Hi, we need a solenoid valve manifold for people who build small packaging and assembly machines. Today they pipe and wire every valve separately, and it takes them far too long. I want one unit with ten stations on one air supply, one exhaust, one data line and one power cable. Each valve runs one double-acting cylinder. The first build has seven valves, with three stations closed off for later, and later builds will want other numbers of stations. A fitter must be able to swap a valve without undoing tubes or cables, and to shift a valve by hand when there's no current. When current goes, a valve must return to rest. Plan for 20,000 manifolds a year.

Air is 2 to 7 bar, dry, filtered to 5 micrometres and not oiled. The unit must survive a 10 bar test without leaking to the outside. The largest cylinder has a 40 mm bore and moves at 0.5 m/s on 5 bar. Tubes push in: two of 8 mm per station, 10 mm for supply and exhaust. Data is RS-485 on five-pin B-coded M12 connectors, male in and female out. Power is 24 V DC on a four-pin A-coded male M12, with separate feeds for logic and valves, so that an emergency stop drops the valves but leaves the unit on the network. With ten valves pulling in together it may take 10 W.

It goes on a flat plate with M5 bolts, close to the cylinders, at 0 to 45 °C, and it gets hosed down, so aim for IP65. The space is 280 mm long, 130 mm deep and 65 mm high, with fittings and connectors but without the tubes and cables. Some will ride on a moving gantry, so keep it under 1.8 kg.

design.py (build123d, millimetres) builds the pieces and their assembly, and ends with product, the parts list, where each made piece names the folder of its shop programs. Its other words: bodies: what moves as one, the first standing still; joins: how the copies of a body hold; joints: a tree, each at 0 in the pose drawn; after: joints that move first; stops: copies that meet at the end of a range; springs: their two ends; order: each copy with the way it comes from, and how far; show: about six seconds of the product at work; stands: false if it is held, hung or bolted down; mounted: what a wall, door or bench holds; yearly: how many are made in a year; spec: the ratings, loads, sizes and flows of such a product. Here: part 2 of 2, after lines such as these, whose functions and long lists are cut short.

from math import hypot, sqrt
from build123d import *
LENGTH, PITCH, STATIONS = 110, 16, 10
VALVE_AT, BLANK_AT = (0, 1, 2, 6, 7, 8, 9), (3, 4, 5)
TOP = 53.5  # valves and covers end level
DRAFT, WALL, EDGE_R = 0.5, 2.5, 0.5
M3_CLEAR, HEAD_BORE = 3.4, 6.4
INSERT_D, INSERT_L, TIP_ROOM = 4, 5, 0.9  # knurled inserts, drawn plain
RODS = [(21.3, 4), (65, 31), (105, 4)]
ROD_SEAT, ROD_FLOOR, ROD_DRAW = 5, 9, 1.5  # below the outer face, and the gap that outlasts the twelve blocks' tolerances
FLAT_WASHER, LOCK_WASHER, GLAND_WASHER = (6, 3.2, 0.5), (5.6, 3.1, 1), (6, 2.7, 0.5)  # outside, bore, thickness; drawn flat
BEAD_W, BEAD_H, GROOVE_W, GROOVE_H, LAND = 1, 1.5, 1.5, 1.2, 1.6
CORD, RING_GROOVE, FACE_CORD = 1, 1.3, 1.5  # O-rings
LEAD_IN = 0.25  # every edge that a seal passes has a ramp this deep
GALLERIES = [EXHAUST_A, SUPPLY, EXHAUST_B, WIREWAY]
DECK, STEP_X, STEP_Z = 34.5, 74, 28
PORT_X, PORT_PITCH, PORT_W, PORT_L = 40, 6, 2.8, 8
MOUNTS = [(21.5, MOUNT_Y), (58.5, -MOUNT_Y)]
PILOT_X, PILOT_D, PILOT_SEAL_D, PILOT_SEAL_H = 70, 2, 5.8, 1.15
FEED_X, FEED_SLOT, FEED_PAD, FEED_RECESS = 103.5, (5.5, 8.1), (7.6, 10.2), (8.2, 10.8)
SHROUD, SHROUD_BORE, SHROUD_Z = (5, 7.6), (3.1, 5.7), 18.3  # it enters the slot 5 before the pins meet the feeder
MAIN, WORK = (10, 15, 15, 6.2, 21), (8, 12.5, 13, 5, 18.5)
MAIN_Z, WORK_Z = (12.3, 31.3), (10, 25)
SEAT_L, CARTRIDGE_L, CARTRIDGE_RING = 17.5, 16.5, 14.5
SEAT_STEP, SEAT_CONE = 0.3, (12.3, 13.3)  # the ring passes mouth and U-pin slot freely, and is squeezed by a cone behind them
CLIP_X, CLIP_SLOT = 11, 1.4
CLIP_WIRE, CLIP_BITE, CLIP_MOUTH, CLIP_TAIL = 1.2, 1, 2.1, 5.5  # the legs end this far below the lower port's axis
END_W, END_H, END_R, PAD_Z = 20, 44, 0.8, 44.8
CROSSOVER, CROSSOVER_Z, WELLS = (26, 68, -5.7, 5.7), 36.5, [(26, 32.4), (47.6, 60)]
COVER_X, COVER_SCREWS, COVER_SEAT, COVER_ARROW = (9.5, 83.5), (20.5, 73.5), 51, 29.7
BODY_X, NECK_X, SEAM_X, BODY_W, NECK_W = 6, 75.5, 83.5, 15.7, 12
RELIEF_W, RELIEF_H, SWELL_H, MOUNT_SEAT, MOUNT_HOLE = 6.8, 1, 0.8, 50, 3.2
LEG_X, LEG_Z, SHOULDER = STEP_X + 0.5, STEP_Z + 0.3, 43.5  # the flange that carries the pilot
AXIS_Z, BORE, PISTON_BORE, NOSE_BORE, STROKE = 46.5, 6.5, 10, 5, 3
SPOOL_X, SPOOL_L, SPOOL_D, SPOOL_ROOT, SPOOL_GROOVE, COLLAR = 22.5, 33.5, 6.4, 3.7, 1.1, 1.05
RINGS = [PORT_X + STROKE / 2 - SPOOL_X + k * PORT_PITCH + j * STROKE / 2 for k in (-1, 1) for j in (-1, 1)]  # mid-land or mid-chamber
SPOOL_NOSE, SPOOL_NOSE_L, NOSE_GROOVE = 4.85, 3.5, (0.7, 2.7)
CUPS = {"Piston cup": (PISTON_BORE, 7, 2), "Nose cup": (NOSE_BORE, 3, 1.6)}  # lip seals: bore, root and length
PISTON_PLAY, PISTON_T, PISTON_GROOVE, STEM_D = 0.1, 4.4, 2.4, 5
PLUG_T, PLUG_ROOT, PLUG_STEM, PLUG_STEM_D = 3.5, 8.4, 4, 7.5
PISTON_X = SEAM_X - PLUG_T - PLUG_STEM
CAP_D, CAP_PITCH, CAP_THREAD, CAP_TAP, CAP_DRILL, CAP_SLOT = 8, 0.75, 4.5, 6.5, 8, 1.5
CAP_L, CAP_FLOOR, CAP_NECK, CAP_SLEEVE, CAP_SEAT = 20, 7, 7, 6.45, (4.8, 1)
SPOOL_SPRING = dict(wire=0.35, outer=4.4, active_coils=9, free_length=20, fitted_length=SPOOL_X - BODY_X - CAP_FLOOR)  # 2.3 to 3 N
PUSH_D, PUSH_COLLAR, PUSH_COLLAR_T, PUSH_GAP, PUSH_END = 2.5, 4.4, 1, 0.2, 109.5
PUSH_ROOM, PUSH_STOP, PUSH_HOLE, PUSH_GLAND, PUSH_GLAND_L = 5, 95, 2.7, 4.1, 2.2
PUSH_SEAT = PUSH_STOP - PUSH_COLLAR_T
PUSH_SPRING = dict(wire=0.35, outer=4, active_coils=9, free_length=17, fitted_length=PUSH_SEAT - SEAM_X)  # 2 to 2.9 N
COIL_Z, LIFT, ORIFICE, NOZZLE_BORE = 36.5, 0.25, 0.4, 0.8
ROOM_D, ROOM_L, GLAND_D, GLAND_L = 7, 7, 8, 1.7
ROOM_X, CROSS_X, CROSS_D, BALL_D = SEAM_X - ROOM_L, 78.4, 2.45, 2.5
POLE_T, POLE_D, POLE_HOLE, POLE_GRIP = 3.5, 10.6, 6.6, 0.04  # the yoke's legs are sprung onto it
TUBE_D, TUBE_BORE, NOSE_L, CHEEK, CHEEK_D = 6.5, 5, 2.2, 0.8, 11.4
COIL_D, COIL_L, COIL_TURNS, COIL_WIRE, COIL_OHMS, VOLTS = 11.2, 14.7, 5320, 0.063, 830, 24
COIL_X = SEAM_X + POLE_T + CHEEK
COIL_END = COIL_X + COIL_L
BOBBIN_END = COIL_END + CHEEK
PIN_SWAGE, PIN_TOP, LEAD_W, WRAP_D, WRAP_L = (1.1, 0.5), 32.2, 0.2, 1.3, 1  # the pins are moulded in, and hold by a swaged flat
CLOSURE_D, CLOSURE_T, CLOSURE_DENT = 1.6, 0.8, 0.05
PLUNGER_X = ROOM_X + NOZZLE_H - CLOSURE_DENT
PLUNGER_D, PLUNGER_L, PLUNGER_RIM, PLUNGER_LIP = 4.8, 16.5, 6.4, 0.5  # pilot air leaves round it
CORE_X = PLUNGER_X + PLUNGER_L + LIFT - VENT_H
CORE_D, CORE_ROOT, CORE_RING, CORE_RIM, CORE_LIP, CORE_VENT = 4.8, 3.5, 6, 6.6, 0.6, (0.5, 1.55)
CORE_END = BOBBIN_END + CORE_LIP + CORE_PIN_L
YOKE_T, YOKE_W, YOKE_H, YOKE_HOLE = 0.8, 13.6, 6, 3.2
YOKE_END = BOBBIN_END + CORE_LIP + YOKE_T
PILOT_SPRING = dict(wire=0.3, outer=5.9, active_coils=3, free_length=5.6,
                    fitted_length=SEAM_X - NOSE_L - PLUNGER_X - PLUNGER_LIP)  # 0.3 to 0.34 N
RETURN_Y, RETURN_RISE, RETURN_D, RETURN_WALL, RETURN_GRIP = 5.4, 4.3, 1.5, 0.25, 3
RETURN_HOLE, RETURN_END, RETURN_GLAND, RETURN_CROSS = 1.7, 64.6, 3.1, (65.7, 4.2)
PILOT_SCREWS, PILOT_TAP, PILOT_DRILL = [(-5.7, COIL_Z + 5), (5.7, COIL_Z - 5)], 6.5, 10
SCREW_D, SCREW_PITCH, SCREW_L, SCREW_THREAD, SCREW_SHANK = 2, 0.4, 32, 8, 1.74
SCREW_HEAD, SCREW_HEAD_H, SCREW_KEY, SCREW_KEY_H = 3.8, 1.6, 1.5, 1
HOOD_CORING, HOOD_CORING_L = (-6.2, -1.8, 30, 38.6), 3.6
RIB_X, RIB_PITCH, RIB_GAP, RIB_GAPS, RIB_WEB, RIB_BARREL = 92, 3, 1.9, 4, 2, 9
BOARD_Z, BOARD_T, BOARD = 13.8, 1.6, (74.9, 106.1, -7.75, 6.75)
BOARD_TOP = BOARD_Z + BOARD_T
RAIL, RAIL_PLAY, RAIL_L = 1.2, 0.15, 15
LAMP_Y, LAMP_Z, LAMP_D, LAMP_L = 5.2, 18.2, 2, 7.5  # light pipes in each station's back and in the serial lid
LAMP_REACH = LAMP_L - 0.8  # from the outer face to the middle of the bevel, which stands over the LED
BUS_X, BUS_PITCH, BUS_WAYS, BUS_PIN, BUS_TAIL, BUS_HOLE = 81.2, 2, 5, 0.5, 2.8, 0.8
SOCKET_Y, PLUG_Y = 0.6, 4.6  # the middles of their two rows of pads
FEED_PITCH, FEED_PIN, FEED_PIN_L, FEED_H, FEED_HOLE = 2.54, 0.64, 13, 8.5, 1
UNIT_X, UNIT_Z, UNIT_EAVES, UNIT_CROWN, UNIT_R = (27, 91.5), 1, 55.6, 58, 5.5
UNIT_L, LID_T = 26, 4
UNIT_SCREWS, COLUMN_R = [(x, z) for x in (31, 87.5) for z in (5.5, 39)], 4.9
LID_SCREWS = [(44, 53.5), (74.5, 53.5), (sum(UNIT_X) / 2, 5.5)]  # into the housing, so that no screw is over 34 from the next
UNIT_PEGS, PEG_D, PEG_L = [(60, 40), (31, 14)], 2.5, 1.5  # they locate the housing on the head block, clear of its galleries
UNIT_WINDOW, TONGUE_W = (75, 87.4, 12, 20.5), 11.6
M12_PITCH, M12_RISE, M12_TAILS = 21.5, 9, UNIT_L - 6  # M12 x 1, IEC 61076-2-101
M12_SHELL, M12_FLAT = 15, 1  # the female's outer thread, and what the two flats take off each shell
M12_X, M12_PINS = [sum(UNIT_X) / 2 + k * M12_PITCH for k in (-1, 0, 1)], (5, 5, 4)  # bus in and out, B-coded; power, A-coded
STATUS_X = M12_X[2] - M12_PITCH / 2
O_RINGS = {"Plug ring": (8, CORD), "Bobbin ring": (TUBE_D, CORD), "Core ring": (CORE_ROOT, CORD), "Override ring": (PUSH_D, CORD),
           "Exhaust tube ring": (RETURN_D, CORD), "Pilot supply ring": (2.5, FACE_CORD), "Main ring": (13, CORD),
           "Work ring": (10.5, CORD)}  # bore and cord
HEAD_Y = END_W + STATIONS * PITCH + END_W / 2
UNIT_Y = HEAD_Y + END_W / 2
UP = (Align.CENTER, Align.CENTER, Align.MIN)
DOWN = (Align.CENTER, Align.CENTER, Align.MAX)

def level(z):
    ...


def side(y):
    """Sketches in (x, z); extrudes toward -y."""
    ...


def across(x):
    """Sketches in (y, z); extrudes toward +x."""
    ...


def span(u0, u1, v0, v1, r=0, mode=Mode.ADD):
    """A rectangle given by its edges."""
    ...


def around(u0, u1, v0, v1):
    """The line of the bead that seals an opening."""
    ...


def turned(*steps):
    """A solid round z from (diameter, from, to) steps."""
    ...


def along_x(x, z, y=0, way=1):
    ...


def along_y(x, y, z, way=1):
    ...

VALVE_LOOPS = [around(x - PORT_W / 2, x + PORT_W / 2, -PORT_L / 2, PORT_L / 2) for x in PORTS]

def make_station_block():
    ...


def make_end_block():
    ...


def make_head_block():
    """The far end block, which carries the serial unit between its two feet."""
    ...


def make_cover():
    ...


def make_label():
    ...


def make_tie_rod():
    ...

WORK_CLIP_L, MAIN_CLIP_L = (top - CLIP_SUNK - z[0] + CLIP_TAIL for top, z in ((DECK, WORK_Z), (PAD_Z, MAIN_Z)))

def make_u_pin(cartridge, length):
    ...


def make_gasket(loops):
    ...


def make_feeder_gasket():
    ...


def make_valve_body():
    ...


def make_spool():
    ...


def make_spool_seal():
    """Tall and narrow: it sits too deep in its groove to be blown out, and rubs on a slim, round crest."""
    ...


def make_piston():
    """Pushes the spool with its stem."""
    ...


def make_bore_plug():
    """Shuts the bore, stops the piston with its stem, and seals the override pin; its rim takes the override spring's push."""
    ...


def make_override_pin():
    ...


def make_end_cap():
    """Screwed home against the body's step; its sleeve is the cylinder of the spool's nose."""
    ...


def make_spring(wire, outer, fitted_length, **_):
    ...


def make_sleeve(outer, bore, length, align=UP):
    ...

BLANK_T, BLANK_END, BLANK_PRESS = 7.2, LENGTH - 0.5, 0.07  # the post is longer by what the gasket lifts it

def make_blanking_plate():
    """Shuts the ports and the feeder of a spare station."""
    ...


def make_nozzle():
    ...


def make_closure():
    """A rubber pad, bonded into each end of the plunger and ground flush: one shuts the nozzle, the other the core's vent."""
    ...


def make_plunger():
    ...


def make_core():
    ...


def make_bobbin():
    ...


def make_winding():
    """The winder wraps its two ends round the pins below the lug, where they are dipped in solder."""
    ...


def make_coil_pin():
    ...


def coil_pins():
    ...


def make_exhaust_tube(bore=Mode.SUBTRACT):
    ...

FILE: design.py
def make_pole_plate():
    """Leads the flux from the yoke, whose legs lap its edges, into the plunger."""
    with BuildPart() as plate:
        with BuildSketch(across(0)) as outline:
            Circle(POLE_D / 2)
            Rectangle(YOKE_W - 2 * (YOKE_T - POLE_GRIP), YOKE_H)
            fillet(outline.vertices(), 0.3)
            Circle(POLE_HOLE / 2, mode=Mode.SUBTRACT)
        extrude(amount=POLE_T)
    return plate.part


YOKE_L = YOKE_END - SEAM_X - 0.8  # its legs end inside the housing


def make_yoke():
    with BuildPart() as yoke:
        with BuildSketch(across(0)) as section:
            span(-YOKE_W / 2, YOKE_W / 2, 0, YOKE_L)
            fillet(section.vertices().group_by(Axis.Y)[0], 2 * YOKE_T)
            span(YOKE_T - YOKE_W / 2, YOKE_W / 2 - YOKE_T, YOKE_T, 2 * YOKE_L, YOKE_T, Mode.SUBTRACT)
        extrude(amount=YOKE_H / 2, both=True)
        Hole(YOKE_HOLE / 2)
    return yoke.part


def make_pilot_screw():
    """Longer than standard M2 screws; its shank has the size that the thread is rolled from."""
    with BuildPart() as screw:
        add(turned((SCREW_HEAD, 0, SCREW_HEAD_H), (SCREW_SHANK, -SCREW_L, 0), (SCREW_D, -SCREW_L, SCREW_THREAD - SCREW_L)))
        with BuildSketch(level(SCREW_HEAD_H)):
            RegularPolygon(SCREW_KEY / 2, 6, major_radius=False, rotation=30)
        extrude(amount=-SCREW_KEY_H, mode=Mode.SUBTRACT)
    return screw.part


def coil_unit():
    """The room of all that the pilot housing is moulded over."""
    parts = [make_bobbin(), along_x(COIL_X, COIL_Z) * make_winding(), *coil_pins(), Pos(SEAM_X, 0, COIL_Z) * make_pole_plate(),
             along_x(YOKE_END, COIL_Z, way=-1) * make_yoke(), make_exhaust_tube(Mode.ADD)]
    with BuildPart() as unit:
        with Locations(along_x(0, COIL_Z)):
            add(turned((CORE_RIM, SEAM_X, BOBBIN_END + CORE_LIP), (CHEEK_D, COIL_END, BOBBIN_END), (YOKE_HOLE, SEAM_X, CORE_END)))
        with BuildSketch(across(YOKE_END - YOKE_T)):  # the slits between coil, yoke and tube need no resin, and are drawn empty
            with Locations((0, COIL_Z)):
                Rectangle(YOKE_W - YOKE_T, YOKE_H)
                Polygon((0, 0), (RETURN_Y + 0.6, 0), (RETURN_Y + 0.6, RETURN_RISE), (RETURN_Y - 0.4, RETURN_RISE + 0.5), align=None)
        extrude(amount=YOKE_T - YOKE_L)
        for part in parts:
            add(part)
    return unit.part


def hood_holes(x, way):
    """One slide's half of each screw hole."""
    with Locations(*[along_x(x, z, y, way) for y, z in PILOT_SCREWS]):
        Cone(SCREW_D / 2 + 0.2, SCREW_D / 2 + 0.08, (LENGTH - SEAM_X) / 2, align=UP)


def hood_front():
    """What opens into the pilot housing's front: screw holes, and the room of the override's spring."""
    with BuildPart() as holes:
        hood_holes(SEAM_X, 1)
        with Locations(along_x(SEAM_X, AXIS_Z)):
            Cone(PUSH_ROOM / 2, PUSH_ROOM / 2 - 0.11, PUSH_STOP - SEAM_X, align=UP)
    return holes.part


def hood_back():
    """What opens into its back: screw holes, the well that guards the override pin, and coring."""
    with BuildPart() as holes:
        hood_holes(LENGTH, -1)
        with Locations(along_x(LENGTH, AXIS_Z, way=-1)):
            Cone(PUSH_HOLE / 2 + 0.24, PUSH_HOLE / 2 + 0.1, LENGTH - PUSH_STOP, align=UP)
        with BuildSketch(across(LENGTH)):
            span(1.5 - NECK_W / 2, NECK_W / 2 - 1.5, SHOULDER, TOP - 1.5, 1)
        extrude(amount=RIB_X + RIB_GAPS * RIB_PITCH + 0.3 - LENGTH, taper=DRAFT)
        with BuildSketch(across(LENGTH)):
            span(*HOOD_CORING, 1)
        extrude(amount=-HOOD_CORING_L, taper=DRAFT)
    return holes.part


def make_pilot_housing():
    """Encapsulates the coil and fixes the core's depth from the front face, which is screwed solid to the body and backs the bore plug."""
    half, neck, unit = BODY_W / 2, NECK_W / 2, coil_unit()
    with BuildPart() as hood:
        with BuildSketch(level(LEG_Z)):
            span(SEAM_X - 1, LENGTH + 1, -half, half)
        extrude(amount=SHOULDER - LEG_Z, taper=DRAFT)
        with BuildSketch(level(SHOULDER)):
            span(SEAM_X - 1, LENGTH + 1, -neck, neck)
        extrude(amount=TOP - SHOULDER, taper=DRAFT)
        with BuildSketch(level(TOP)):
            for k in range(RIB_GAPS):
                x = RIB_X + k * RIB_PITCH
                span(x, x + RIB_GAP, RIB_WEB / 2, half)
                span(x, x + RIB_GAP, -half, -RIB_WEB / 2)
        extrude(amount=SHOULDER - TOP, taper=DRAFT, mode=Mode.SUBTRACT)
        with BuildSketch(across(RIB_X - 0.5)) as barrel:  # the round core between the ribs
            with Locations((0, SHOULDER)):
                Trapezoid(RIB_BARREL + 0.3, AXIS_Z + RIB_BARREL / 2 - SHOULDER, 90 - 2 * DRAFT, align=(Align.CENTER, Align.MIN))
            fillet(barrel.vertices().group_by(Axis.Y)[-1], RIB_BARREL / 2)
        extrude(amount=RIB_GAPS * RIB_PITCH)
        split(bisect_by=across(SEAM_X))
        split(bisect_by=across(LENGTH), keep=Keep.BOTTOM)
        # The pad that presses the feeder gasket, and the pins' shroud
        with Locations((FEED_X, 0, STEP_Z)):
            Box(*FEED_PAD, LEG_Z - STEP_Z, align=UP)
        with BuildSketch(level(STEP_Z)):
            with Locations((FEED_X, 0)):
                RectangleRounded(*SHROUD, 0.8)
        extrude(amount=SHROUD_Z - STEP_Z, taper=DRAFT)
        with BuildSketch(level(SHROUD_Z)):
            with Locations((FEED_X, 0)):
                Rectangle(*SHROUD_BORE)
        extrude(amount=STEP_Z - 1 - SHROUD_Z, taper=DRAFT, mode=Mode.SUBTRACT)
        chamfer(hood.edges().group_by(Axis.Z)[0], LEAD_IN)
        for hollow in (hood_front(), hood_back(), unit):
            add(hollow, mode=Mode.SUBTRACT)
    return hood.part


# ---- Electrics
def bus_pads(y):
    return [(BUS_X + (k - BUS_WAYS // 2) * BUS_PITCH, y + row * BUS_PITCH / 2) for k in range(BUS_WAYS) for row in (-1, 1)]


def m12_pads(x, pins):
    return [(x + (k - (pins - 1) / 2) * BUS_PITCH, M12_TAILS) for k in range(pins)]


FEED_PADS = [(FEED_X, -FEED_PITCH / 2), (FEED_X, FEED_PITCH / 2)]
LINK_Y = PITCH / 2 - END_W  # where the next station's mid-plane would lie
SERIAL_X = (UNIT_X[0] + WALL + 0.3, UNIT_X[1] - WALL - 0.3)
SERIAL_OUTLINE = [(BUS_X - TONGUE_W / 2, LINK_Y + BOARD[2]), (BUS_X + TONGUE_W / 2, LINK_Y + BOARD[2]), (BUS_X + TONGUE_W / 2, WALL + 0.6),
                  (SERIAL_X[1], WALL + 0.6), (SERIAL_X[1], UNIT_L - 0.2), (SERIAL_X[0], UNIT_L - 0.2), (SERIAL_X[0], WALL + 0.6),
                  (BUS_X - TONGUE_W / 2, WALL + 0.6)]


def make_station_board():
    with BuildPart() as board:
        with BuildSketch():
            span(*BOARD)
            with Locations(*bus_pads(SOCKET_Y), *bus_pads(PLUG_Y)):
                Circle(BUS_HOLE / 2, mode=Mode.SUBTRACT)
            with Locations(*FEED_PADS):
                Circle(FEED_HOLE / 2, mode=Mode.SUBTRACT)
        extrude(amount=BOARD_T)
    return board.part


def make_serial_board():
    with BuildPart() as board:
        with BuildSketch() as outline:
            Polygon(*SERIAL_OUTLINE, align=None)
            fillet(outline.vertices(), EDGE_R)
            with Locations(*bus_pads(LINK_Y + SOCKET_Y), *[at for x, pins in zip(M12_X, M12_PINS) for at in m12_pads(x, pins)]):
                Circle(BUS_HOLE / 2, mode=Mode.SUBTRACT)
        extrude(amount=BOARD_T)
    return board.part


def unit_outline(inset=0):
    with BuildSketch() as outline:
        with BuildLine():
            Polyline((UNIT_X[0], UNIT_EAVES), (UNIT_X[0], UNIT_Z), (UNIT_X[1], UNIT_Z), (UNIT_X[1], UNIT_EAVES))
            ThreePointArc((UNIT_X[1], UNIT_EAVES), (sum(UNIT_X) / 2, UNIT_CROWN), (UNIT_X[0], UNIT_EAVES))
        make_face()
        fillet(outline.vertices(), UNIT_R)
        if inset:
            offset(amount=-inset)
    return outline.sketch


def unit_room(inset):
    """The outline drawn in, and led round the inner side of each screw's column."""
    with BuildSketch() as room:
        add(unit_outline(inset))
        r = COLUMN_R - WALL + inset
        for x, z in UNIT_SCREWS:
            x0, x1 = sorted((x, min((0, LENGTH), key=lambda end: abs(end - x))))
            span(x0 - r, x1 + r, z - r if z > BOARD_Z else -2 * r, z + r, r - 0.1, Mode.SUBTRACT)
        for x, z in LID_SCREWS:
            z0, z1 = (z, LENGTH) if z > BOARD_Z else (-r, z)
            span(x - r, x + r, z0 - r, z1 + r, r - 0.1, Mode.SUBTRACT)
    return room.sketch


def lid_bead(width):
    with BuildSketch() as bead:
        add(unit_room(LAND - width / 2))
        add(unit_room(LAND + width / 2), mode=Mode.SUBTRACT)
    return bead.sketch


def make_serial_housing():
    with BuildPart() as housing:
        with BuildSketch(side(UNIT_L)):
            add(unit_outline())
        extrude(amount=UNIT_L, taper=DRAFT)
        fillet(housing.edges().group_by(Axis.Y)[0], 1.5)
        with BuildSketch(side(UNIT_L)):
            add(unit_room(WALL))
        extrude(amount=UNIT_L - WALL, taper=DRAFT, mode=Mode.SUBTRACT)
        with BuildSketch(side(WALL)):  # board rails
            with Locations(*[(x, z) for x in SERIAL_X for z in (BOARD_Z - 0.9, BOARD_TOP + 0.9)]):
                Rectangle(2 * RAIL, 1.5)
        extrude(amount=WALL - UNIT_L, taper=DRAFT)
        with BuildSketch(side(UNIT_L)):
            with Locations(*UNIT_SCREWS):
                Circle(M3_CLEAR / 2 + 0.3)
        extrude(amount=UNIT_L, taper=DRAFT, mode=Mode.SUBTRACT)
        with Locations(*[along_y(x, UNIT_L, z) for x, z in LID_SCREWS]):
            Cone(M3_CLEAR / 2 - 0.1, M3_CLEAR / 2 + 0.1, UNIT_L - WALL, align=DOWN, mode=Mode.SUBTRACT)
            Cone(INSERT_D / 2 - 0.05, INSERT_D / 2, INSERT_L, align=DOWN, mode=Mode.SUBTRACT)
        with Locations(*[along_y(x, 0, z) for x, z in UNIT_PEGS]):
            Cone(PEG_D / 2 - 0.1, PEG_D / 2, PEG_L, align=DOWN)
        with BuildSketch(side(WALL)):
            span(*UNIT_WINDOW, 0.8)
        extrude(amount=WALL, mode=Mode.SUBTRACT)
    return housing.part


def make_serial_lid():
    with BuildPart() as lid:
        with BuildSketch(side(LID_T)):
            add(unit_outline())
            with Locations(*UNIT_SCREWS, *LID_SCREWS):
                Circle(M3_CLEAR / 2, mode=Mode.SUBTRACT)
            for x, shell in zip(M12_X, (12, M12_SHELL, 12)):
                with Locations((x, BOARD_TOP + M12_RISE)):
                    Circle(shell / 2 + 0.15, mode=Mode.SUBTRACT)
                    with GridLocations(shell - M12_FLAT + 2.2, 0, 2, 1):  # flats take the torque of nut and plug
                        Rectangle(2, 7)
            with Locations((STATUS_X, LAMP_Z)):
                Circle(LAMP_D / 2 + 0.05, mode=Mode.SUBTRACT)
        extrude(amount=LID_T)
        with BuildSketch(side(GROOVE_H)):
            add(lid_bead(GROOVE_W))
        extrude(amount=GROOVE_H, mode=Mode.SUBTRACT)
    return lid.part


def make_lid_gasket():
    with BuildPart() as gasket:
        with BuildSketch():
            add(lid_bead(BEAD_W))
        extrude(amount=BEAD_H)
    return gasket.part


# ---- Bought parts
def make_cartridge(tube, body, collar, proud, depth):
    """Release collar, body, grooves for U-pin and O-ring; teeth and tube seal are inside."""
    with BuildPart() as cartridge:  # the collar slides, but is drawn fixed
        add(turned((collar, -proud, 1.6 - proud), (tube + 2, -proud, 0), (body - 0.1, 3.2 - proud, 0),
                   (body + 2 * SEAT_STEP - 0.05, 0, CLIP_X - CLIP_SLOT / 2),
                   (body - 2 * CLIP_BITE, 0, CARTRIDGE_L), (body - 0.1, CLIP_X + CLIP_WIRE / 2, CARTRIDGE_RING - RING_GROOVE / 2),
                   (body - 1.6 * CORD, CLIP_X + CLIP_WIRE, CARTRIDGE_L), (body - 0.1, CARTRIDGE_RING + RING_GROOVE / 2, CARTRIDGE_L)))
        fillet(cartridge.edges().filter_by(GeomType.CIRCLE).filter_by(lambda e: e.radius > tube / 2 + 1.5 and e.center().Z < -1), EDGE_R)
        add(turned((tube + 0.1, -proud, depth - proud), (tube - 2, 0, CARTRIDGE_L)), mode=Mode.SUBTRACT)
    return cartridge.part


def make_screw(length, d=3, head=5.6, high=2.4):
    """ISO 7045 M3, pan head with cross recess."""
    with BuildPart() as screw:
        add(turned((head, 0, high), (d, -length, 0)))
        fillet(screw.edges().sort_by(Axis.Z)[-1], high / 2)
        for turn in (0, 90):
            with BuildSketch(Plane.XZ.rotated((0, 0, turn))):
                Polygon((-d / 2, high), (-d / 6, high / 3), (d / 6, high / 3), (d / 2, high), align=None)
            extrude(amount=d / 8, both=True, mode=Mode.SUBTRACT)
    return screw.part


def make_o_ring(bore, cord):
    with BuildPart() as ring:
        Torus((bore + cord) / 2, cord / 2)
    return ring.part


def make_cup(bore, root, length, flare=0.12, lip=0.3):
    """A U-cup as it is before fitting; the lips point to -z."""
    inner, outer, heel = root / 2, bore / 2, length / 2
    with BuildPart() as cup:
        with BuildSketch(Plane.XZ):
            Polygon((inner, heel), (inner - flare, -heel), (inner - flare + lip, -heel), ((inner + outer) / 2, 0), (outer + flare - lip, -heel),
                    (outer + flare, -heel), (outer - flare / 2, heel), align=None)
        revolve(axis=Axis.Z)
    return cup.part


def make_light_pipe():
    """Its bevel turns the light of the LED below it outward."""
    with BuildPart() as pipe:
        add(turned((LAMP_D, -LAMP_L, 0), (LAMP_D + 1, 0, 0.5)))
        split(bisect_by=Plane((0, 0, -LAMP_REACH), z_dir=(1, 0, 1)))
    return pipe.part


def bus_pins(pads_y, end_y):
    """Two rows of angled contacts, from the board out to end_y; the upper row comes from the farther pads."""
    way = 1 if end_y > pads_y else -1
    with BuildPart() as pins:
        for x, y in bus_pads(pads_y):
            z = BUS_PITCH - way * (y - pads_y)
            with BuildSketch(across(x)):
                span(y - BUS_PIN / 2, y + BUS_PIN / 2, -BUS_TAIL, z + BUS_PIN / 2)
                span(*sorted((y, end_y)), z - BUS_PIN / 2, z + BUS_PIN / 2)
            extrude(amount=BUS_PIN / 2, both=True)
    return pins.part


def make_bus_plug():
    with BuildPart() as plug:
        with Locations((BUS_X, PITCH / 2 - 0.9, 0)):
            Box(BUS_WAYS * BUS_PITCH, 1.5, 2 * BUS_PITCH, align=UP)
        add(bus_pins(PLUG_Y, PITCH / 2 + 3.8))
    return plug.part


def make_bus_socket():
    with BuildPart() as socket:
        with Locations((BUS_X, BOARD[2] + 3.1, 0)):
            Box(BUS_WAYS * BUS_PITCH, 6.2, 2 * BUS_PITCH, align=UP)
        add(bus_pins(SOCKET_Y, BOARD[2] + 6))
        with BuildSketch(side(BOARD[2])):
            with Locations((BUS_X, BUS_PITCH)), GridLocations(BUS_PITCH, BUS_PITCH, BUS_WAYS, 2):
                Rectangle(BUS_PIN, BUS_PIN)
        extrude(amount=-4.5, mode=Mode.SUBTRACT)
    return socket.part


def make_feeder():
    with BuildPart() as feeder:
        Box(2.5, 2 * FEED_PITCH, FEED_H, align=UP)
        with GridLocations(0, FEED_PITCH, 1, 2):
            Box(FEED_PIN, FEED_PIN, 3, align=DOWN)
            with Locations((0, 0, FEED_H)):
                Box(FEED_PIN, FEED_PIN, 6.5, align=DOWN, mode=Mode.SUBTRACT)
    return feeder.part


def make_m12(pins, coding, male=True):
    """Angled M12 receptacle; it stands on the board, its flange against the lid."""
    shell = 12 if male else M12_SHELL
    with BuildPart() as plug:  # the seal in its flange isn't drawn, and the coding is only indicated
        with BuildSketch():
            span(-6, 6, M12_TAILS - 1.5, UNIT_L - 1)
        extrude(amount=M12_RISE + 5)
        with Locations(*m12_pads(0, pins)):
            Box(BUS_PIN, BUS_PIN, BUS_TAIL, align=DOWN)
        with Locations(along_y(0, UNIT_L, M12_RISE)):
            add(turned((shell + 2.8, -2, 0), (shell, 0, 16)))
            with GridLocations(shell - M12_FLAT + 2, 0, 2, 1):
                Box(2, 8, 16, align=UP, mode=Mode.SUBTRACT)
            with Locations((0, 0, 6)):
                Cylinder((8.2 if male else 12) / 2, 10, align=UP, mode=Mode.SUBTRACT)
                if not male:
                    Cylinder(8 / 2, 10, align=UP)
                mode, length = (Mode.ADD, 7) if male else (Mode.SUBTRACT, 10)
                with Locations((0, -3.9)), GridLocations(2.6, 0, 1 if coding == "A" else 2, 1):
                    Box(1.2, 1.2, length + 2, align=UP, mode=mode)
                with PolarLocations(5 / 2, 4, 45):
                    Cylinder(1 / 2, length, align=UP, mode=mode)
                if pins == 5:
                    Cylinder(1 / 2, length, align=UP, mode=mode)
    return plug.part


def make_panel_nut(d):
    with BuildPart() as nut:
        with BuildSketch():
            RegularPolygon(d / 2 + 1, 6, major_radius=False)
            Circle(d / 2, mode=Mode.SUBTRACT)
        extrude(amount=2)
    return nut.part


STATION_Y = [END_W + (k + 0.5) * PITCH for k in range(STATIONS)]

if __name__ == "__main__":
    stations = [Pos(Y=y) for y in STATION_Y]
    valves, blanks = [stations[k] for k in VALVE_AT], [stations[k] for k in BLANK_AT]
    ends, unit = [Pos(Y=END_W / 2), Pos(Y=HEAD_Y)], Pos(Y=UNIT_Y)
    rod_seats = [along_y(x, y, z, way) for y, way in ((ROD_SEAT, -1), (UNIT_Y - ROD_SEAT, 1)) for x, z in RODS]
    upright = Rot(X=90)  # stands a flat piece on an (x, z) face, rising toward -y

    def copies(piece, frames, *places):
        return [frame * place * piece for frame in frames for place in places or [Pos()]]

    insert = make_sleeve(INSERT_D, 3, INSERT_L, DOWN)
    rings = {name: make_o_ring(*size) for name, size in O_RINGS.items()}
    assembly = Compound(children=[
        ends[0] * make_end_block(),  # End block-1
        ends[1] * make_head_block(),  # Head block-1
        *copies(make_station_block(), stations),  # Station block
        *copies(make_gasket(GALLERIES), [Pos(Y=END_W + k * PITCH + GROOVE_H) for k in range(STATIONS + 1)], upright),  # Side gasket
        *copies(make_tie_rod(), [along_y(x, ROD_FLOOR + ROD_DRAW, z) for x, z in RODS]),  # Tie rod
        *copies(make_sleeve(*FLAT_WASHER), rod_seats),  # Rod washer
        *copies(make_sleeve(*LOCK_WASHER), rod_seats, Pos(Z=FLAT_WASHER[2])),  # Lock washer
        *copies(make_screw(12), rod_seats, Pos(Z=FLAT_WASHER[2] + LOCK_WASHER[2])),  # Rod screw
        *copies(make_cartridge(*MAIN), ends, *[along_x(0, z) for z in MAIN_Z]),  # Main cartridge
        *copies(make_cartridge(*WORK), stations, *[along_x(0, z) for z in WORK_Z]),  # Work cartridge
        *copies(rings["Main ring"], ends, *[along_x(CARTRIDGE_RING, z) for z in MAIN_Z]),  # Main ring
        *copies(rings["Work ring"], stations, *[along_x(CARTRIDGE_RING, z) for z in WORK_Z]),  # Work ring
        *copies(make_u_pin(MAIN, MAIN_CLIP_L), ends, Pos(CLIP_X, 0, MAIN_Z[0] - CLIP_TAIL)),  # Main U pin
        *copies(make_u_pin(WORK, WORK_CLIP_L), stations, Pos(CLIP_X, 0, WORK_Z[0] - CLIP_TAIL)),  # Work U pin
        *copies(make_cover(), ends),  # Cover
        *copies(make_gasket([around(*CROSSOVER)]), ends, Pos(Z=PAD_Z - GROOVE_H)),  # Cover gasket
        *copies(insert, ends, *[Pos(x, 0, PAD_Z) for x in COVER_SCREWS]),  # Cover insert
        *copies(make_screw(10), ends, *[Pos(x, 0, COVER_SEAT) for x in COVER_SCREWS]),  # Cover screw
        upright * make_label(),  # Label-1
        *copies(insert, stations, *[Pos(x, y, DECK) for x, y in MOUNTS]),  # Station insert
        *copies(make_gasket(VALVE_LOOPS), stations, Pos(Z=DECK - GROOVE_H)),  # Valve gasket
        *copies(rings["Pilot supply ring"], stations, Pos(PILOT_X, 0, DECK - PILOT_SEAL_H / 2)),  # Pilot supply ring
        *copies(make_feeder_gasket(), stations, Pos(FEED_X, 0, STEP_Z - GROOVE_H)),  # Feeder gasket
        *copies(make_station_board(), stations, Pos(Z=BOARD_Z)),  # Station board
        *copies(make_bus_plug(), stations, Pos(Z=BOARD_TOP)),  # Bus plug
        *copies(make_bus_socket(), stations + [unit * Pos(Y=LINK_Y)], Pos(Z=BOARD_TOP)),  # Bus socket
        *copies(make_feeder(), stations, Pos(FEED_X, 0, BOARD_TOP)),  # Feeder
        *copies(make_light_pipe(), stations, along_x(LENGTH, LAMP_Z, LAMP_Y)),  # Light pipe
        *copies(make_valve_body(), valves),  # Valve body
        *copies(make_screw(20), valves, *[Pos(x, y, MOUNT_SEAT) for x, y in MOUNTS]),  # Valve screw
        *copies(make_spool(), valves, along_x(SPOOL_X, AXIS_Z)),  # Spool
        *copies(make_spool_seal(), valves, *[along_x(SPOOL_X + z, AXIS_Z) for z in RINGS]),  # Spool seal
        *copies(make_cup(*CUPS["Nose cup"]), valves, along_x(SPOOL_X + sum(NOSE_GROOVE) / 2, AXIS_Z)),  # Nose cup
        *copies(make_spring(**SPOOL_SPRING), valves, along_x(BODY_X + CAP_FLOOR, AXIS_Z)),  # Spool spring
        *copies(make_end_cap(), valves, along_x(BODY_X, AXIS_Z)),  # End cap
        *copies(make_piston(), valves, along_x(PISTON_X, AXIS_Z, way=-1)),  # Piston
        *copies(make_cup(*CUPS["Piston cup"]), valves, along_x(PISTON_X - PISTON_T / 2, AXIS_Z, way=-1)),  # Piston cup
        *copies(make_bore_plug(), valves, along_x(SEAM_X, AXIS_Z, way=-1)),  # Bore plug
        *copies(rings["Plug ring"], valves, along_x(SEAM_X - PLUG_T / 2, AXIS_Z)),  # Plug ring
        *copies(make_override_pin(), valves, along_x(PUSH_SEAT, AXIS_Z)),  # Override pin
        *copies(make_spring(**PUSH_SPRING), valves, along_x(SEAM_X, AXIS_Z)),  # Override spring
        *copies(rings["Override ring"], valves, along_x(SEAM_X - PUSH_GLAND_L + RING_GROOVE / 2, AXIS_Z)),  # Override ring
        *copies(make_sleeve(*GLAND_WASHER), valves, along_x(SEAM_X, AXIS_Z, way=-1)),  # Gland washer
        *copies(make_nozzle(), valves, along_x(ROOM_X, COIL_Z)),  # Nozzle
        *copies(Sphere(BALL_D / 2), valves, Pos(CROSS_X, 0, LEG_Z + PILOT_D), Pos(*RETURN_CROSS, DECK + PILOT_D)),  # Sealing ball
        *copies(make_plunger(), valves, along_x(PLUNGER_X, COIL_Z)),  # Plunger
        *copies(make_closure(), valves, *[along_x(PLUNGER_X + x, COIL_Z) for x in (0, PLUNGER_L - CLOSURE_T)]),  # Closure
        *copies(make_spring(**PILOT_SPRING), valves, along_x(PLUNGER_X + PLUNGER_LIP, COIL_Z)),  # Plunger spring
        *copies(make_bobbin(), valves),  # Bobbin
        *copies(rings["Bobbin ring"], valves, along_x(SEAM_X - GLAND_L + RING_GROOVE / 2, COIL_Z)),  # Bobbin ring
        *copies(make_winding(), valves, along_x(COIL_X, COIL_Z)),  # Winding
        *copies(make_coil_pin(), valves, *[Pos(x, y, PIN_TOP) for x, y in FEED_PADS]),  # Coil pin
        *copies(make_core(), valves, along_x(CORE_X, COIL_Z)),  # Core
        *copies(rings["Core ring"], valves, along_x(CORE_X + CORE_RING, COIL_Z)),  # Core ring
        *copies(make_pole_plate(), valves, Pos(SEAM_X, 0, COIL_Z)),  # Pole plate
        *copies(make_yoke(), valves, along_x(YOKE_END, COIL_Z, way=-1)),  # Yoke
        *copies(make_exhaust_tube(), valves),  # Exhaust tube
        *copies(rings["Exhaust tube ring"], valves, along_x(SEAM_X - GLAND_L + RING_GROOVE / 2, COIL_Z + RETURN_RISE, RETURN_Y)),  # Exhaust tube ring
        *copies(make_pilot_housing(), valves),  # Pilot housing
        *copies(make_pilot_screw(), valves, *[along_x(LENGTH, z, y) for y, z in PILOT_SCREWS]),  # Pilot screw
        *copies(make_blanking_plate(), blanks),  # Blanking plate
        *copies(make_screw(12), blanks, *[Pos(x, y, DECK + BLANK_T) for x, y in MOUNTS]),  # Plate screw
        unit * make_serial_housing(),  # Serial housing-1
        unit * Pos(Y=UNIT_L) * make_serial_lid(),  # Serial lid-1
        unit * Pos(Y=BEAD_H - GROOVE_H) * upright * make_gasket([around(*UNIT_WINDOW)]),  # Serial gasket-1
        unit * Pos(Y=UNIT_L + GROOVE_H) * upright * make_lid_gasket(),  # Lid gasket-1
        unit * Pos(Z=BOARD_Z) * make_serial_board(),  # Serial board-1
        unit * Pos(M12_X[0], 0, BOARD_TOP) * make_m12(M12_PINS[0], "B"),  # Bus connector-1
        unit * Pos(M12_X[1], 0, BOARD_TOP) * make_m12(M12_PINS[1], "B", male=False),  # Bus out connector-1
        unit * Pos(M12_X[2], 0, BOARD_TOP) * make_m12(M12_PINS[2], "A"),  # Power connector-1
        *copies(make_panel_nut(12), [unit], *[along_y(x, UNIT_L + LID_T, BOARD_TOP + M12_RISE) for x in M12_X[::2]]),  # Panel nut
        unit * along_y(M12_X[1], UNIT_L + LID_T, BOARD_TOP + M12_RISE) * make_panel_nut(M12_SHELL),  # Bus out nut-1
        unit * Pos(STATUS_X, UNIT_L + LID_T) * Rot(Z=90) * along_x(0, LAMP_Z) * make_light_pipe(),  # Light pipe
        *copies(insert, [unit], *[along_y(x, UNIT_L, z) for x, z in LID_SCREWS]),  # Lid insert
        *copies(make_screw(8), [unit], *[along_y(x, UNIT_L + LID_T, z) for x, z in LID_SCREWS]),  # Lid screw
        *copies(insert, [unit], *[along_y(x, 0, z) for x, z in UNIT_SCREWS]),  # Serial insert
        *copies(make_screw(35), [unit], *[along_y(x, UNIT_L + LID_T, z) for x, z in UNIT_SCREWS]),  # Serial screw
    ])


# ---- The product
def named(piece, n, each=1):
    """The copies of a piece that belong to the n-th valve, station or end."""
    return [f"{piece}-{(n - 1) * each + k + 1}" for k in range(each)]


def put(copies, way, travel):
    return {"put": copies if isinstance(copies, list) else [copies], "from": way, "travel": travel}


FRONT, BACK, NEAR, FAR, BELOW, ABOVE = [-1, 0, 0], [1, 0, 0], [0, -1, 0], [0, 1, 0], [0, 0, -1], [0, 0, 1]


def ringed(copy, rings, way, travel):
    """Seals are worked into their grooves, then the piece goes in."""
    return [{"group": f"ringed {copy}", "steps": [{"put": [copy]}, {"put": rings, "in_place": "opened"}]}, put(f"@ringed {copy}", way, travel)]


def rod_steps(n, way):
    return [put(named(piece, n, len(RODS)), way, 30) for piece in ("Rod washer", "Lock washer", "Rod screw")]


def port_steps(kind, n):
    return [*[step for k in (2 * n - 1, 2 * n) for step in ringed(f"{kind} cartridge-{k}", [f"{kind} ring-{k}"], FRONT, 25)],
            put(f"{kind} U pin-{n}", ABOVE, 45)]


def end_steps(n, block):
    return [{"put": [block]}, put(named("Cover insert", n, 2), ABOVE, 10), *port_steps("Main", n)]


def station_steps(n):
    board = [{"put": [f"Station board-{n}"]}, put([f"Bus plug-{n}", f"Bus socket-{n}", f"Feeder-{n}"], ABOVE, 10)]
    block = [{"put": [f"Station block-{n}"]}, put(named("Station insert", n, 2), ABOVE, 10), *port_steps("Work", n),
             {"group": f"board {n}", "steps": board}, put(f"@board {n}", NEAR, 25), put(f"Light pipe-{n}", BACK, 15),
             put(f"Side gasket-{n}", NEAR, 10)]
    return [{"group": f"station {n}", "steps": block}, put(f"@station {n}", NEAR, STATION_Y[n - 1] + 10)]


def valve_steps(n):
    plunger = [{"put": [f"Plunger-{n}"]}, *[put(closure, way, 5) for closure, way in zip(named("Closure", n, 2), (FRONT, BACK))]]
    pilot = [{"put": named("Coil pin", n, 2)}, put(f"Bobbin-{n}", ABOVE, 10), {"put": [f"Winding-{n}"], "in_place": "wound"},
             *ringed(f"Core-{n}", [f"Core ring-{n}"], BACK, 20), put(f"Pole plate-{n}", FRONT, 10), put(f"Yoke-{n}", BACK, 30),
             put(f"Exhaust tube-{n}", BACK, 30), put(f"Pilot housing-{n}", BACK, 35),
             put([f"Bobbin ring-{n}", f"Exhaust tube ring-{n}", f"Override pin-{n}"], FRONT, 35),
             put([f"Plunger spring-{n}", f"Override spring-{n}"], FRONT, 25),
             {"group": f"plunger {n}", "steps": plunger}, put(f"@plunger {n}", FRONT, 25)]
    return {"group": f"valve {n}", "steps": [
        {"put": [f"Valve body-{n}"]}, put(named("Sealing ball", n, 2), BELOW, 10), put(f"Nozzle-{n}", BACK, 15), put(f"End cap-{n}", FRONT, 25),
        put(f"Spool spring-{n}", BACK, 80), *ringed(f"Spool-{n}", [*named("Spool seal", n, 4), f"Nose cup-{n}"], BACK, 70),
        *ringed(f"Piston-{n}", [f"Piston cup-{n}"], BACK, 30), *ringed(f"Bore plug-{n}", [f"Plug ring-{n}", f"Override ring-{n}"], BACK, 20),
        put(f"Gland washer-{n}", BACK, 5), {"group": f"pilot {n}", "steps": pilot}, put(f"@pilot {n}", BACK, 15),
        put(named("Pilot screw", n, 2), BACK, 40)]}


def made(folder, material, finish, **more):
    return {"folder": folder, "material": material, "finish": finish, **more}


def bought(name, material, finish, grams, **more):
    return {"bought": name, "material": material, "finish": finish, "grams": grams, **more}


def thread(male, d, pitch, start, end):
    return {"male": male, "d": d, "pitch": pitch, "from": start, "to": end}


def flow(source, target, opened, shut):
    return {"of": "air", "bar": 7, "in": source, "out": target, "open": {"spool 1": opened}, "shut": {"spool 1": shut}}


IVORY, WHITE, WHITE_PAINT = "#c9c6ae plastic", "#dddccd plastic", "#dddfd3 paint"
VALVES = list(enumerate((STATION_Y[k] for k in VALVE_AT), 1))
EVERY = range(1, STATIONS + 1)
SERIAL_PARTS = [f"Bus socket-{STATIONS + 1}", "Bus connector-1", "Bus out connector-1", "Power connector-1"]
M12_ENDS = [0, UNIT_L, M12_RISE], [0, UNIT_L + 16, M12_RISE]
M12_MALE = [thread(True, 12, 1, *M12_ENDS)]
M12_FEMALE = [thread(True, M12_SHELL, 1, *M12_ENDS), thread(False, 12, 1, [0, UNIT_L + 6, M12_RISE], M12_ENDS[1])]
PORT_1, PORT_3 = ([2, END_W / 2, z] for z in MAIN_Z)  # the upper port is the common exhaust, 3 and 5
PORT_2, PORT_4 = ([2, STATION_Y[0], z] for z in WORK_Z)

product = {
    "name": "Ten-station solenoid valve manifold",
    "yearly": 20000,
    "pieces": {
        "End block": made("end_block", "PBT-GF30", IVORY),
        "Head block": made("head_block", "PBT-GF30", IVORY),
        "Station block": made("station_block", "PBT-GF30", IVORY),
        "Cover": made("cover", "PBT-GF30", IVORY),
        "Serial housing": made("serial_housing", "PBT-GF30", IVORY),
        "Serial lid": made("serial_lid", "PBT-GF30", IVORY),
        "Pilot housing": made("pilot_housing", "PBT-GF30", WHITE),
        "Bobbin": made("bobbin", "PBT-GF30", "black plastic"),
        "End cap": made("end_cap", "aluminium 6061-T6", "aluminium", threads=[thread(True, CAP_D, CAP_PITCH, [0, 0, 0], [0, 0, CAP_THREAD])]),
        "Piston": made("piston", "acetal (POM)", "white plastic"),
        "Bore plug": made("bore_plug", "acetal (POM)", "white plastic"),

        "Valve body": made("valve_body", "aluminium A380", WHITE_PAINT,
                           threads=[thread(False, CAP_D, CAP_PITCH, [BODY_X, 0, AXIS_Z], [BODY_X + CAP_TAP, 0, AXIS_Z]),
                                    *[thread(False, SCREW_D, SCREW_PITCH, [SEAM_X, y, z], [SEAM_X - PILOT_TAP, y, z]) for y, z in PILOT_SCREWS]]),
        "Blanking plate": made("blanking_plate", "aluminium A380", WHITE_PAINT),
        "Spool": made("spool", "aluminium 6061-T6", "aluminium"),
        "Nozzle": made("nozzle", "brass C360", "brass"),
        "Exhaust tube": made("exhaust_tube", "brass C260", "brass"),
        "Plunger": made("plunger", "stainless steel 430", "stainless steel"),
        "Core": made("core", "stainless steel 430", "stainless steel"),
        "Pole plate": made("pole_plate", "sintered steel", "blackened steel"),
        "Yoke": made("yoke", "steel DC01", "zinc steel"),
        "Winding": made("winding", "copper winding", "copper"),
        "Tie rod": made("tie_rod", "free-cutting steel 11SMnPb30", "zinc steel"),
        "Pilot screw": made("pilot_screw", "cold-heading steel C10C", "zinc steel",
                            threads=[thread(True, SCREW_D, SCREW_PITCH, [0, 0, -SCREW_L], [0, 0, SCREW_THREAD - SCREW_L])]),
        "Label": made("label", "PET", "#c8cacc plastic"),
        **{name: made(name.lower().replace(" ", "_"), "FR4", "green plastic") for name in ("Station board", "Serial board")},
        **{name: made(name.lower().replace(" ", "_"), "stainless steel 304", "stainless steel")
           for name in ("Main U pin", "Work U pin", "Spool spring", "Plunger spring", "Override spring", "Override pin")},
        **{name: made(name.lower().replace(" ", "_"), "rubber NBR", "black rubber")
           for name in ("Side gasket", "Valve gasket", "Cover gasket", "Feeder gasket", "Serial gasket", "Lid gasket", "Closure", "Spool seal")},
        # Rod screws take 0.45 N m; the other M3 take 0.4 and the pilot screws 0.08, with thread-locker
        **{name: {"bought": f"ISO7045 {size}", "finish": f"{finish} steel"} for name, size, finish in (
            ("Rod screw", "M3x12", "blackened"), ("Cover screw", "M3x10", "blackened"), ("Plate screw", "M3x12", "zinc"),
            ("Valve screw", "M3x20", "zinc"), ("Serial screw", "M3x35", "zinc"), ("Lid screw", "M3x8", "zinc"))},
        **{name: {"bought": "INSERT M3x5"} for name in ("Cover insert", "Station insert", "Serial insert", "Lid insert")},
        **{name: {"bought": f"ORING {bore}x{cord}", "material": "rubber NBR"} for name, (bore, cord) in O_RINGS.items()},
        "Rod washer": bought("plain washer M3, ISO 7092, 3.2 x 6 x 0.5", "zinc steel", "blackened steel", 0.08),
        "Lock washer": bought("spring lock washer M3, DIN 7980, square section, 3.1 x 5.6 x 1", "zinc steel", "blackened steel", 0.1),
        **{name: bought(f"pneumatic piston seal, U-cup {bore} x {root} x {length}, NBR, 10 bar", "rubber NBR", "black rubber", 0.05)
           for name, (bore, root, length) in CUPS.items()},
        "Gland washer": {"bought": "ISO7089 M2.5"},
        "Light pipe": bought("panel light pipe 2 x 7.5, polycarbonate", "PC", "clear", 0.03),
        "Sealing ball": {"bought": f"BALL {BALL_D}"},
        "Main cartridge": bought("push-in pneumatic cartridge fitting, 10 mm tube, 10 bar", "pbt", "#d4d4cf plastic", 5),
        "Work cartridge": bought("push-in pneumatic cartridge fitting, 8 mm tube, 10 bar", "pbt", "#d4d4cf plastic", 3),
        "Coil pin": bought(f"square terminal pin {FEED_PIN} x {FEED_PIN_L}, swaged, tinned brass, 3 A", "brass", "tin", 0.04),
        "Bus plug": bought("pin header 2x5, 2 mm pitch, angled", "pbt", "black plastic", 0.4),
        "Bus socket": bought("pin header, female 2x5, 2 mm pitch, angled", "pbt", "black plastic", 0.5),
        "Feeder": bought("pin header, female 1x2, 2.54 mm pitch, 8.5 mm high", "pbt", "black plastic", 0.1),
        "Bus connector": bought("circular connector M12 B male, 5 pins, angled for boards, 60 V, 4 A", "brass", "nickel", 12, threads=M12_MALE),
        "Bus out connector": bought("circular connector M12 B female, 5 pins, angled for boards, 60 V, 4 A", "brass", "nickel", 15,
                                    threads=M12_FEMALE),
        "Power connector": bought("circular connector M12 A male, 4 pins, angled for boards, 60 V, 4 A", "brass", "nickel", 12, threads=M12_MALE),
        **{name: bought(f"thin panel nut M{d}x1, hexagon {d + 2}, 2 thick, brass", "brass", "nickel", 1,
                        threads=[thread(False, d, 1, [0, 0, 0], [0, 0, 2])]) for name, d in (("Panel nut", 12), ("Bus out nut", M12_SHELL))},
    },
    "bodies": {
        "frame": ["End block-1"],
        # Piston and spool only abut; spring and air keep them together, so they are one body
        **{f"spool {n}": [f"Spool-{n}", *named("Spool seal", n, 4), f"Nose cup-{n}", f"Piston-{n}", f"Piston cup-{n}"] for n, _ in VALVES},
        **{f"plunger {n}": [f"Plunger-{n}", *named("Closure", n, 2)] for n, _ in VALVES},
        **{f"override {n}": [f"Override pin-{n}"] for n, _ in VALVES},
    },
    "joins": [
        ["Label-1", "End block-1", "glue"],
        # The inserts are pressed in hot, and hold by their knurl
        *[[insert, f"Station block-{n}", "press"] for n in EVERY for insert in named("Station insert", n, 2)],
        *[[insert, "End block-1", "press"] for insert in named("Cover insert", 1, 2)],
        *[[insert, "Head block-1", "press"] for insert in named("Cover insert", 2, 2) + named("Serial insert", 1, 4)],
        *[[insert, "Serial housing-1", "press"] for insert in named("Lid insert", 1, 3)],
        *[[f"{part}-{n}", f"Station board-{n}", "solder"] for n in EVERY for part in ("Bus plug", "Bus socket", "Feeder")],
        *[[part, "Serial board-1", "solder"] for part in SERIAL_PARTS],
        # The glue is a sealant: round the light pipes, on the end cap's thread and on the exhaust tube
        *[[f"Light pipe-{n}", f"Station block-{n}", "glue"] for n in EVERY], [f"Light pipe-{STATIONS + 1}", "Serial lid-1", "glue"],
        *[[copy, f"{b}-{n}", how] for n, _ in VALVES for a, each, b, how in (
            ("Nozzle", 1, "Valve body", "press"), ("Sealing ball", 2, "Valve body", "press"), ("End cap", 1, "Valve body", "glue"),
            ("Closure", 2, "Plunger", "overmould"), ("Winding", 1, "Bobbin", "linked"), ("Coil pin", 2, "Bobbin", "overmould"),
            ("Coil pin", 2, "Winding", "solder"), ("Coil pin", 2, "Pilot housing", "overmould"), ("Exhaust tube", 1, "Core", "glue"),
            *[("Pilot housing", 1, insert, "overmould") for insert in ("Bobbin", "Winding", "Pole plate", "Yoke", "Core", "Exhaust tube")])
          for copy in named(a, n, each)],
    ],
    "joints": [joint for n, y in VALVES for joint in (
        {"name": f"spool {n}", "type": "slide", "on": "frame", "moves": f"spool {n}", "at": [PORT_X, y, AXIS_Z], "axis": FRONT, "range": [0, STROKE]},
        {"name": f"plunger {n}", "type": "slide", "on": "frame", "moves": f"plunger {n}", "at": [SEAM_X, y, COIL_Z], "axis": BACK, "range": [0, LIFT]},
        # The pin drives the spool ahead of it
        {"name": f"override {n}", "type": "slide", "on": "frame", "moves": f"override {n}", "at": [PUSH_SEAT, y, AXIS_Z], "axis": FRONT,
         "range": [0, STROKE + PUSH_GAP], "after": {f"spool {n}": STROKE}})],
    "stops": [{"joint": f"{joint} {n}", "at": at, "between": [named(a, n, each)[0], f"{b}-{n}"]} for n, _ in VALVES for joint, at, a, each, b in (
        ("spool", 0, "Piston", 1, "Bore plug"), ("spool", STROKE, "Piston", 1, "Valve body"),
        ("plunger", 0, "Closure", 2, "Nozzle"), ("plunger", LIFT, "Plunger", 1, "Core"),
        ("override", 0, "Override pin", 1, "Pilot housing"), ("override", STROKE + PUSH_GAP, "Override pin", 1, "Piston"))],
    "springs": [spring for n, y in VALVES for spring in (
        {"copy": f"Spool spring-{n}", "from": ["frame", [BODY_X + CAP_FLOOR, y, AXIS_Z]], "to": [f"spool {n}", [SPOOL_X, y, AXIS_Z]]},
        {"copy": f"Override spring-{n}", "from": ["frame", [SEAM_X, y, AXIS_Z]], "to": [f"override {n}", [PUSH_SEAT, y, AXIS_Z]]},
        {"copy": f"Plunger spring-{n}", "from": ["frame", [SEAM_X - NOSE_L, y, COIL_Z]], "to": [f"plunger {n}", [PLUNGER_X + PLUNGER_LIP, y, COIL_Z]]})],
    "order": [
        *end_steps(2, "Head block-1"), put(named("Serial insert", 1, 4), FAR, 10), put(f"Side gasket-{STATIONS + 1}", NEAR, 10),
        put(named("Tie rod", 1, 3), NEAR, 20), *rod_steps(2, FAR),
        *[step for n in reversed(EVERY) for step in station_steps(n)],
        {"group": "end", "steps": end_steps(1, "End block-1")}, put("@end", NEAR, 20), *rod_steps(1, NEAR),
        put([f"{seal}-{n}" for n in EVERY for seal in ("Valve gasket", "Pilot supply ring", "Feeder gasket")], ABOVE, 20),
        *[step for n, _ in VALVES for step in (valve_steps(n), put(f"@valve {n}", ABOVE, 40), put(named("Valve screw", n, 2), ABOVE, 30))],
        *[step for n in range(1, len(BLANK_AT) + 1) for step in (put(f"Blanking plate-{n}", ABOVE, 30), put(named("Plate screw", n, 2), ABOVE, 30))],
        put(named("Cover gasket", 1, 2), ABOVE, 15), put(named("Cover", 1, 2), ABOVE, 15), put(named("Cover screw", 1, 4), ABOVE, 20),
        put("Serial gasket-1", FAR, 15),
        {"group": "serial housing", "steps": [{"put": ["Serial housing-1"]}, put(named("Lid insert", 1, 3), FAR, 10)]}, put("@serial housing", FAR, 15),
        {"group": "serial board", "steps": [{"put": ["Serial board-1"]}, put(SERIAL_PARTS, ABOVE, 10)]}, put("@serial board", FAR, 55),
        {"group": "lid", "steps": [{"put": ["Serial lid-1"]}, put(f"Light pipe-{STATIONS + 1}", FAR, 15), put("Lid gasket-1", NEAR, 10)]},
        put("@lid", FAR, 25), put(named("Serial screw", 1, 4) + named("Lid screw", 1, 3), FAR, 45),
        put([*named("Panel nut", 1, 2), "Bus out nut-1"], FAR, 20), put("Label-1", NEAR, 15),
    ],
    "show": [*[{"move": {f"{joint} {n}": to for n in bank}, "seconds": seconds}
               for lift, stroke in ((LIFT, STROKE), (0, 0)) for bank in ((1, 2, 3), (4, 5, 6, 7))
               for joint, to, seconds in (("plunger", lift, 0.4), ("spool", stroke, 0.8))],
             *[{"move": {"override 1": k * (STROKE + PUSH_GAP), "spool 1": k * STROKE}, "seconds": 0.8} for k in (1, 0)]],
    "stands": False, "mounted": ["End block-1", "Head block-1"],
    "spec": {
        "volts": VOLTS, "watts": 9,  # with all ten stations fitted and pulling in
        "mates": [["Main cartridge-1", "push-in 10"], ["Main cartridge-2", "push-in 10"], ["Work cartridge-1", "push-in 8"],
                  ["Work cartridge-2", "push-in 8"], ["Bus connector-1", "M12 male"], ["Bus out connector-1", "M12 female"],
                  ["Power connector-1", "M12 male"]],
        "work": [{"drive": "spool 1", "by": "fluid", "out": "spool 1", "travel": STROKE, "rated": 8.8}],  # 0.15 MPa: 11.8 N on the piston, 3 N on the nose
        "loads": [{"in": copy, "bar": 7} for copy in ("End block-1", "Station block-1", "Valve body-1")],
        "flows": [flow(PORT_1, PORT_2, 0, STROKE), flow(PORT_4, PORT_3, 0, STROKE), flow(PORT_1, PORT_4, STROKE, 0), flow(PORT_2, PORT_3, STROKE, 0)],
    },
}
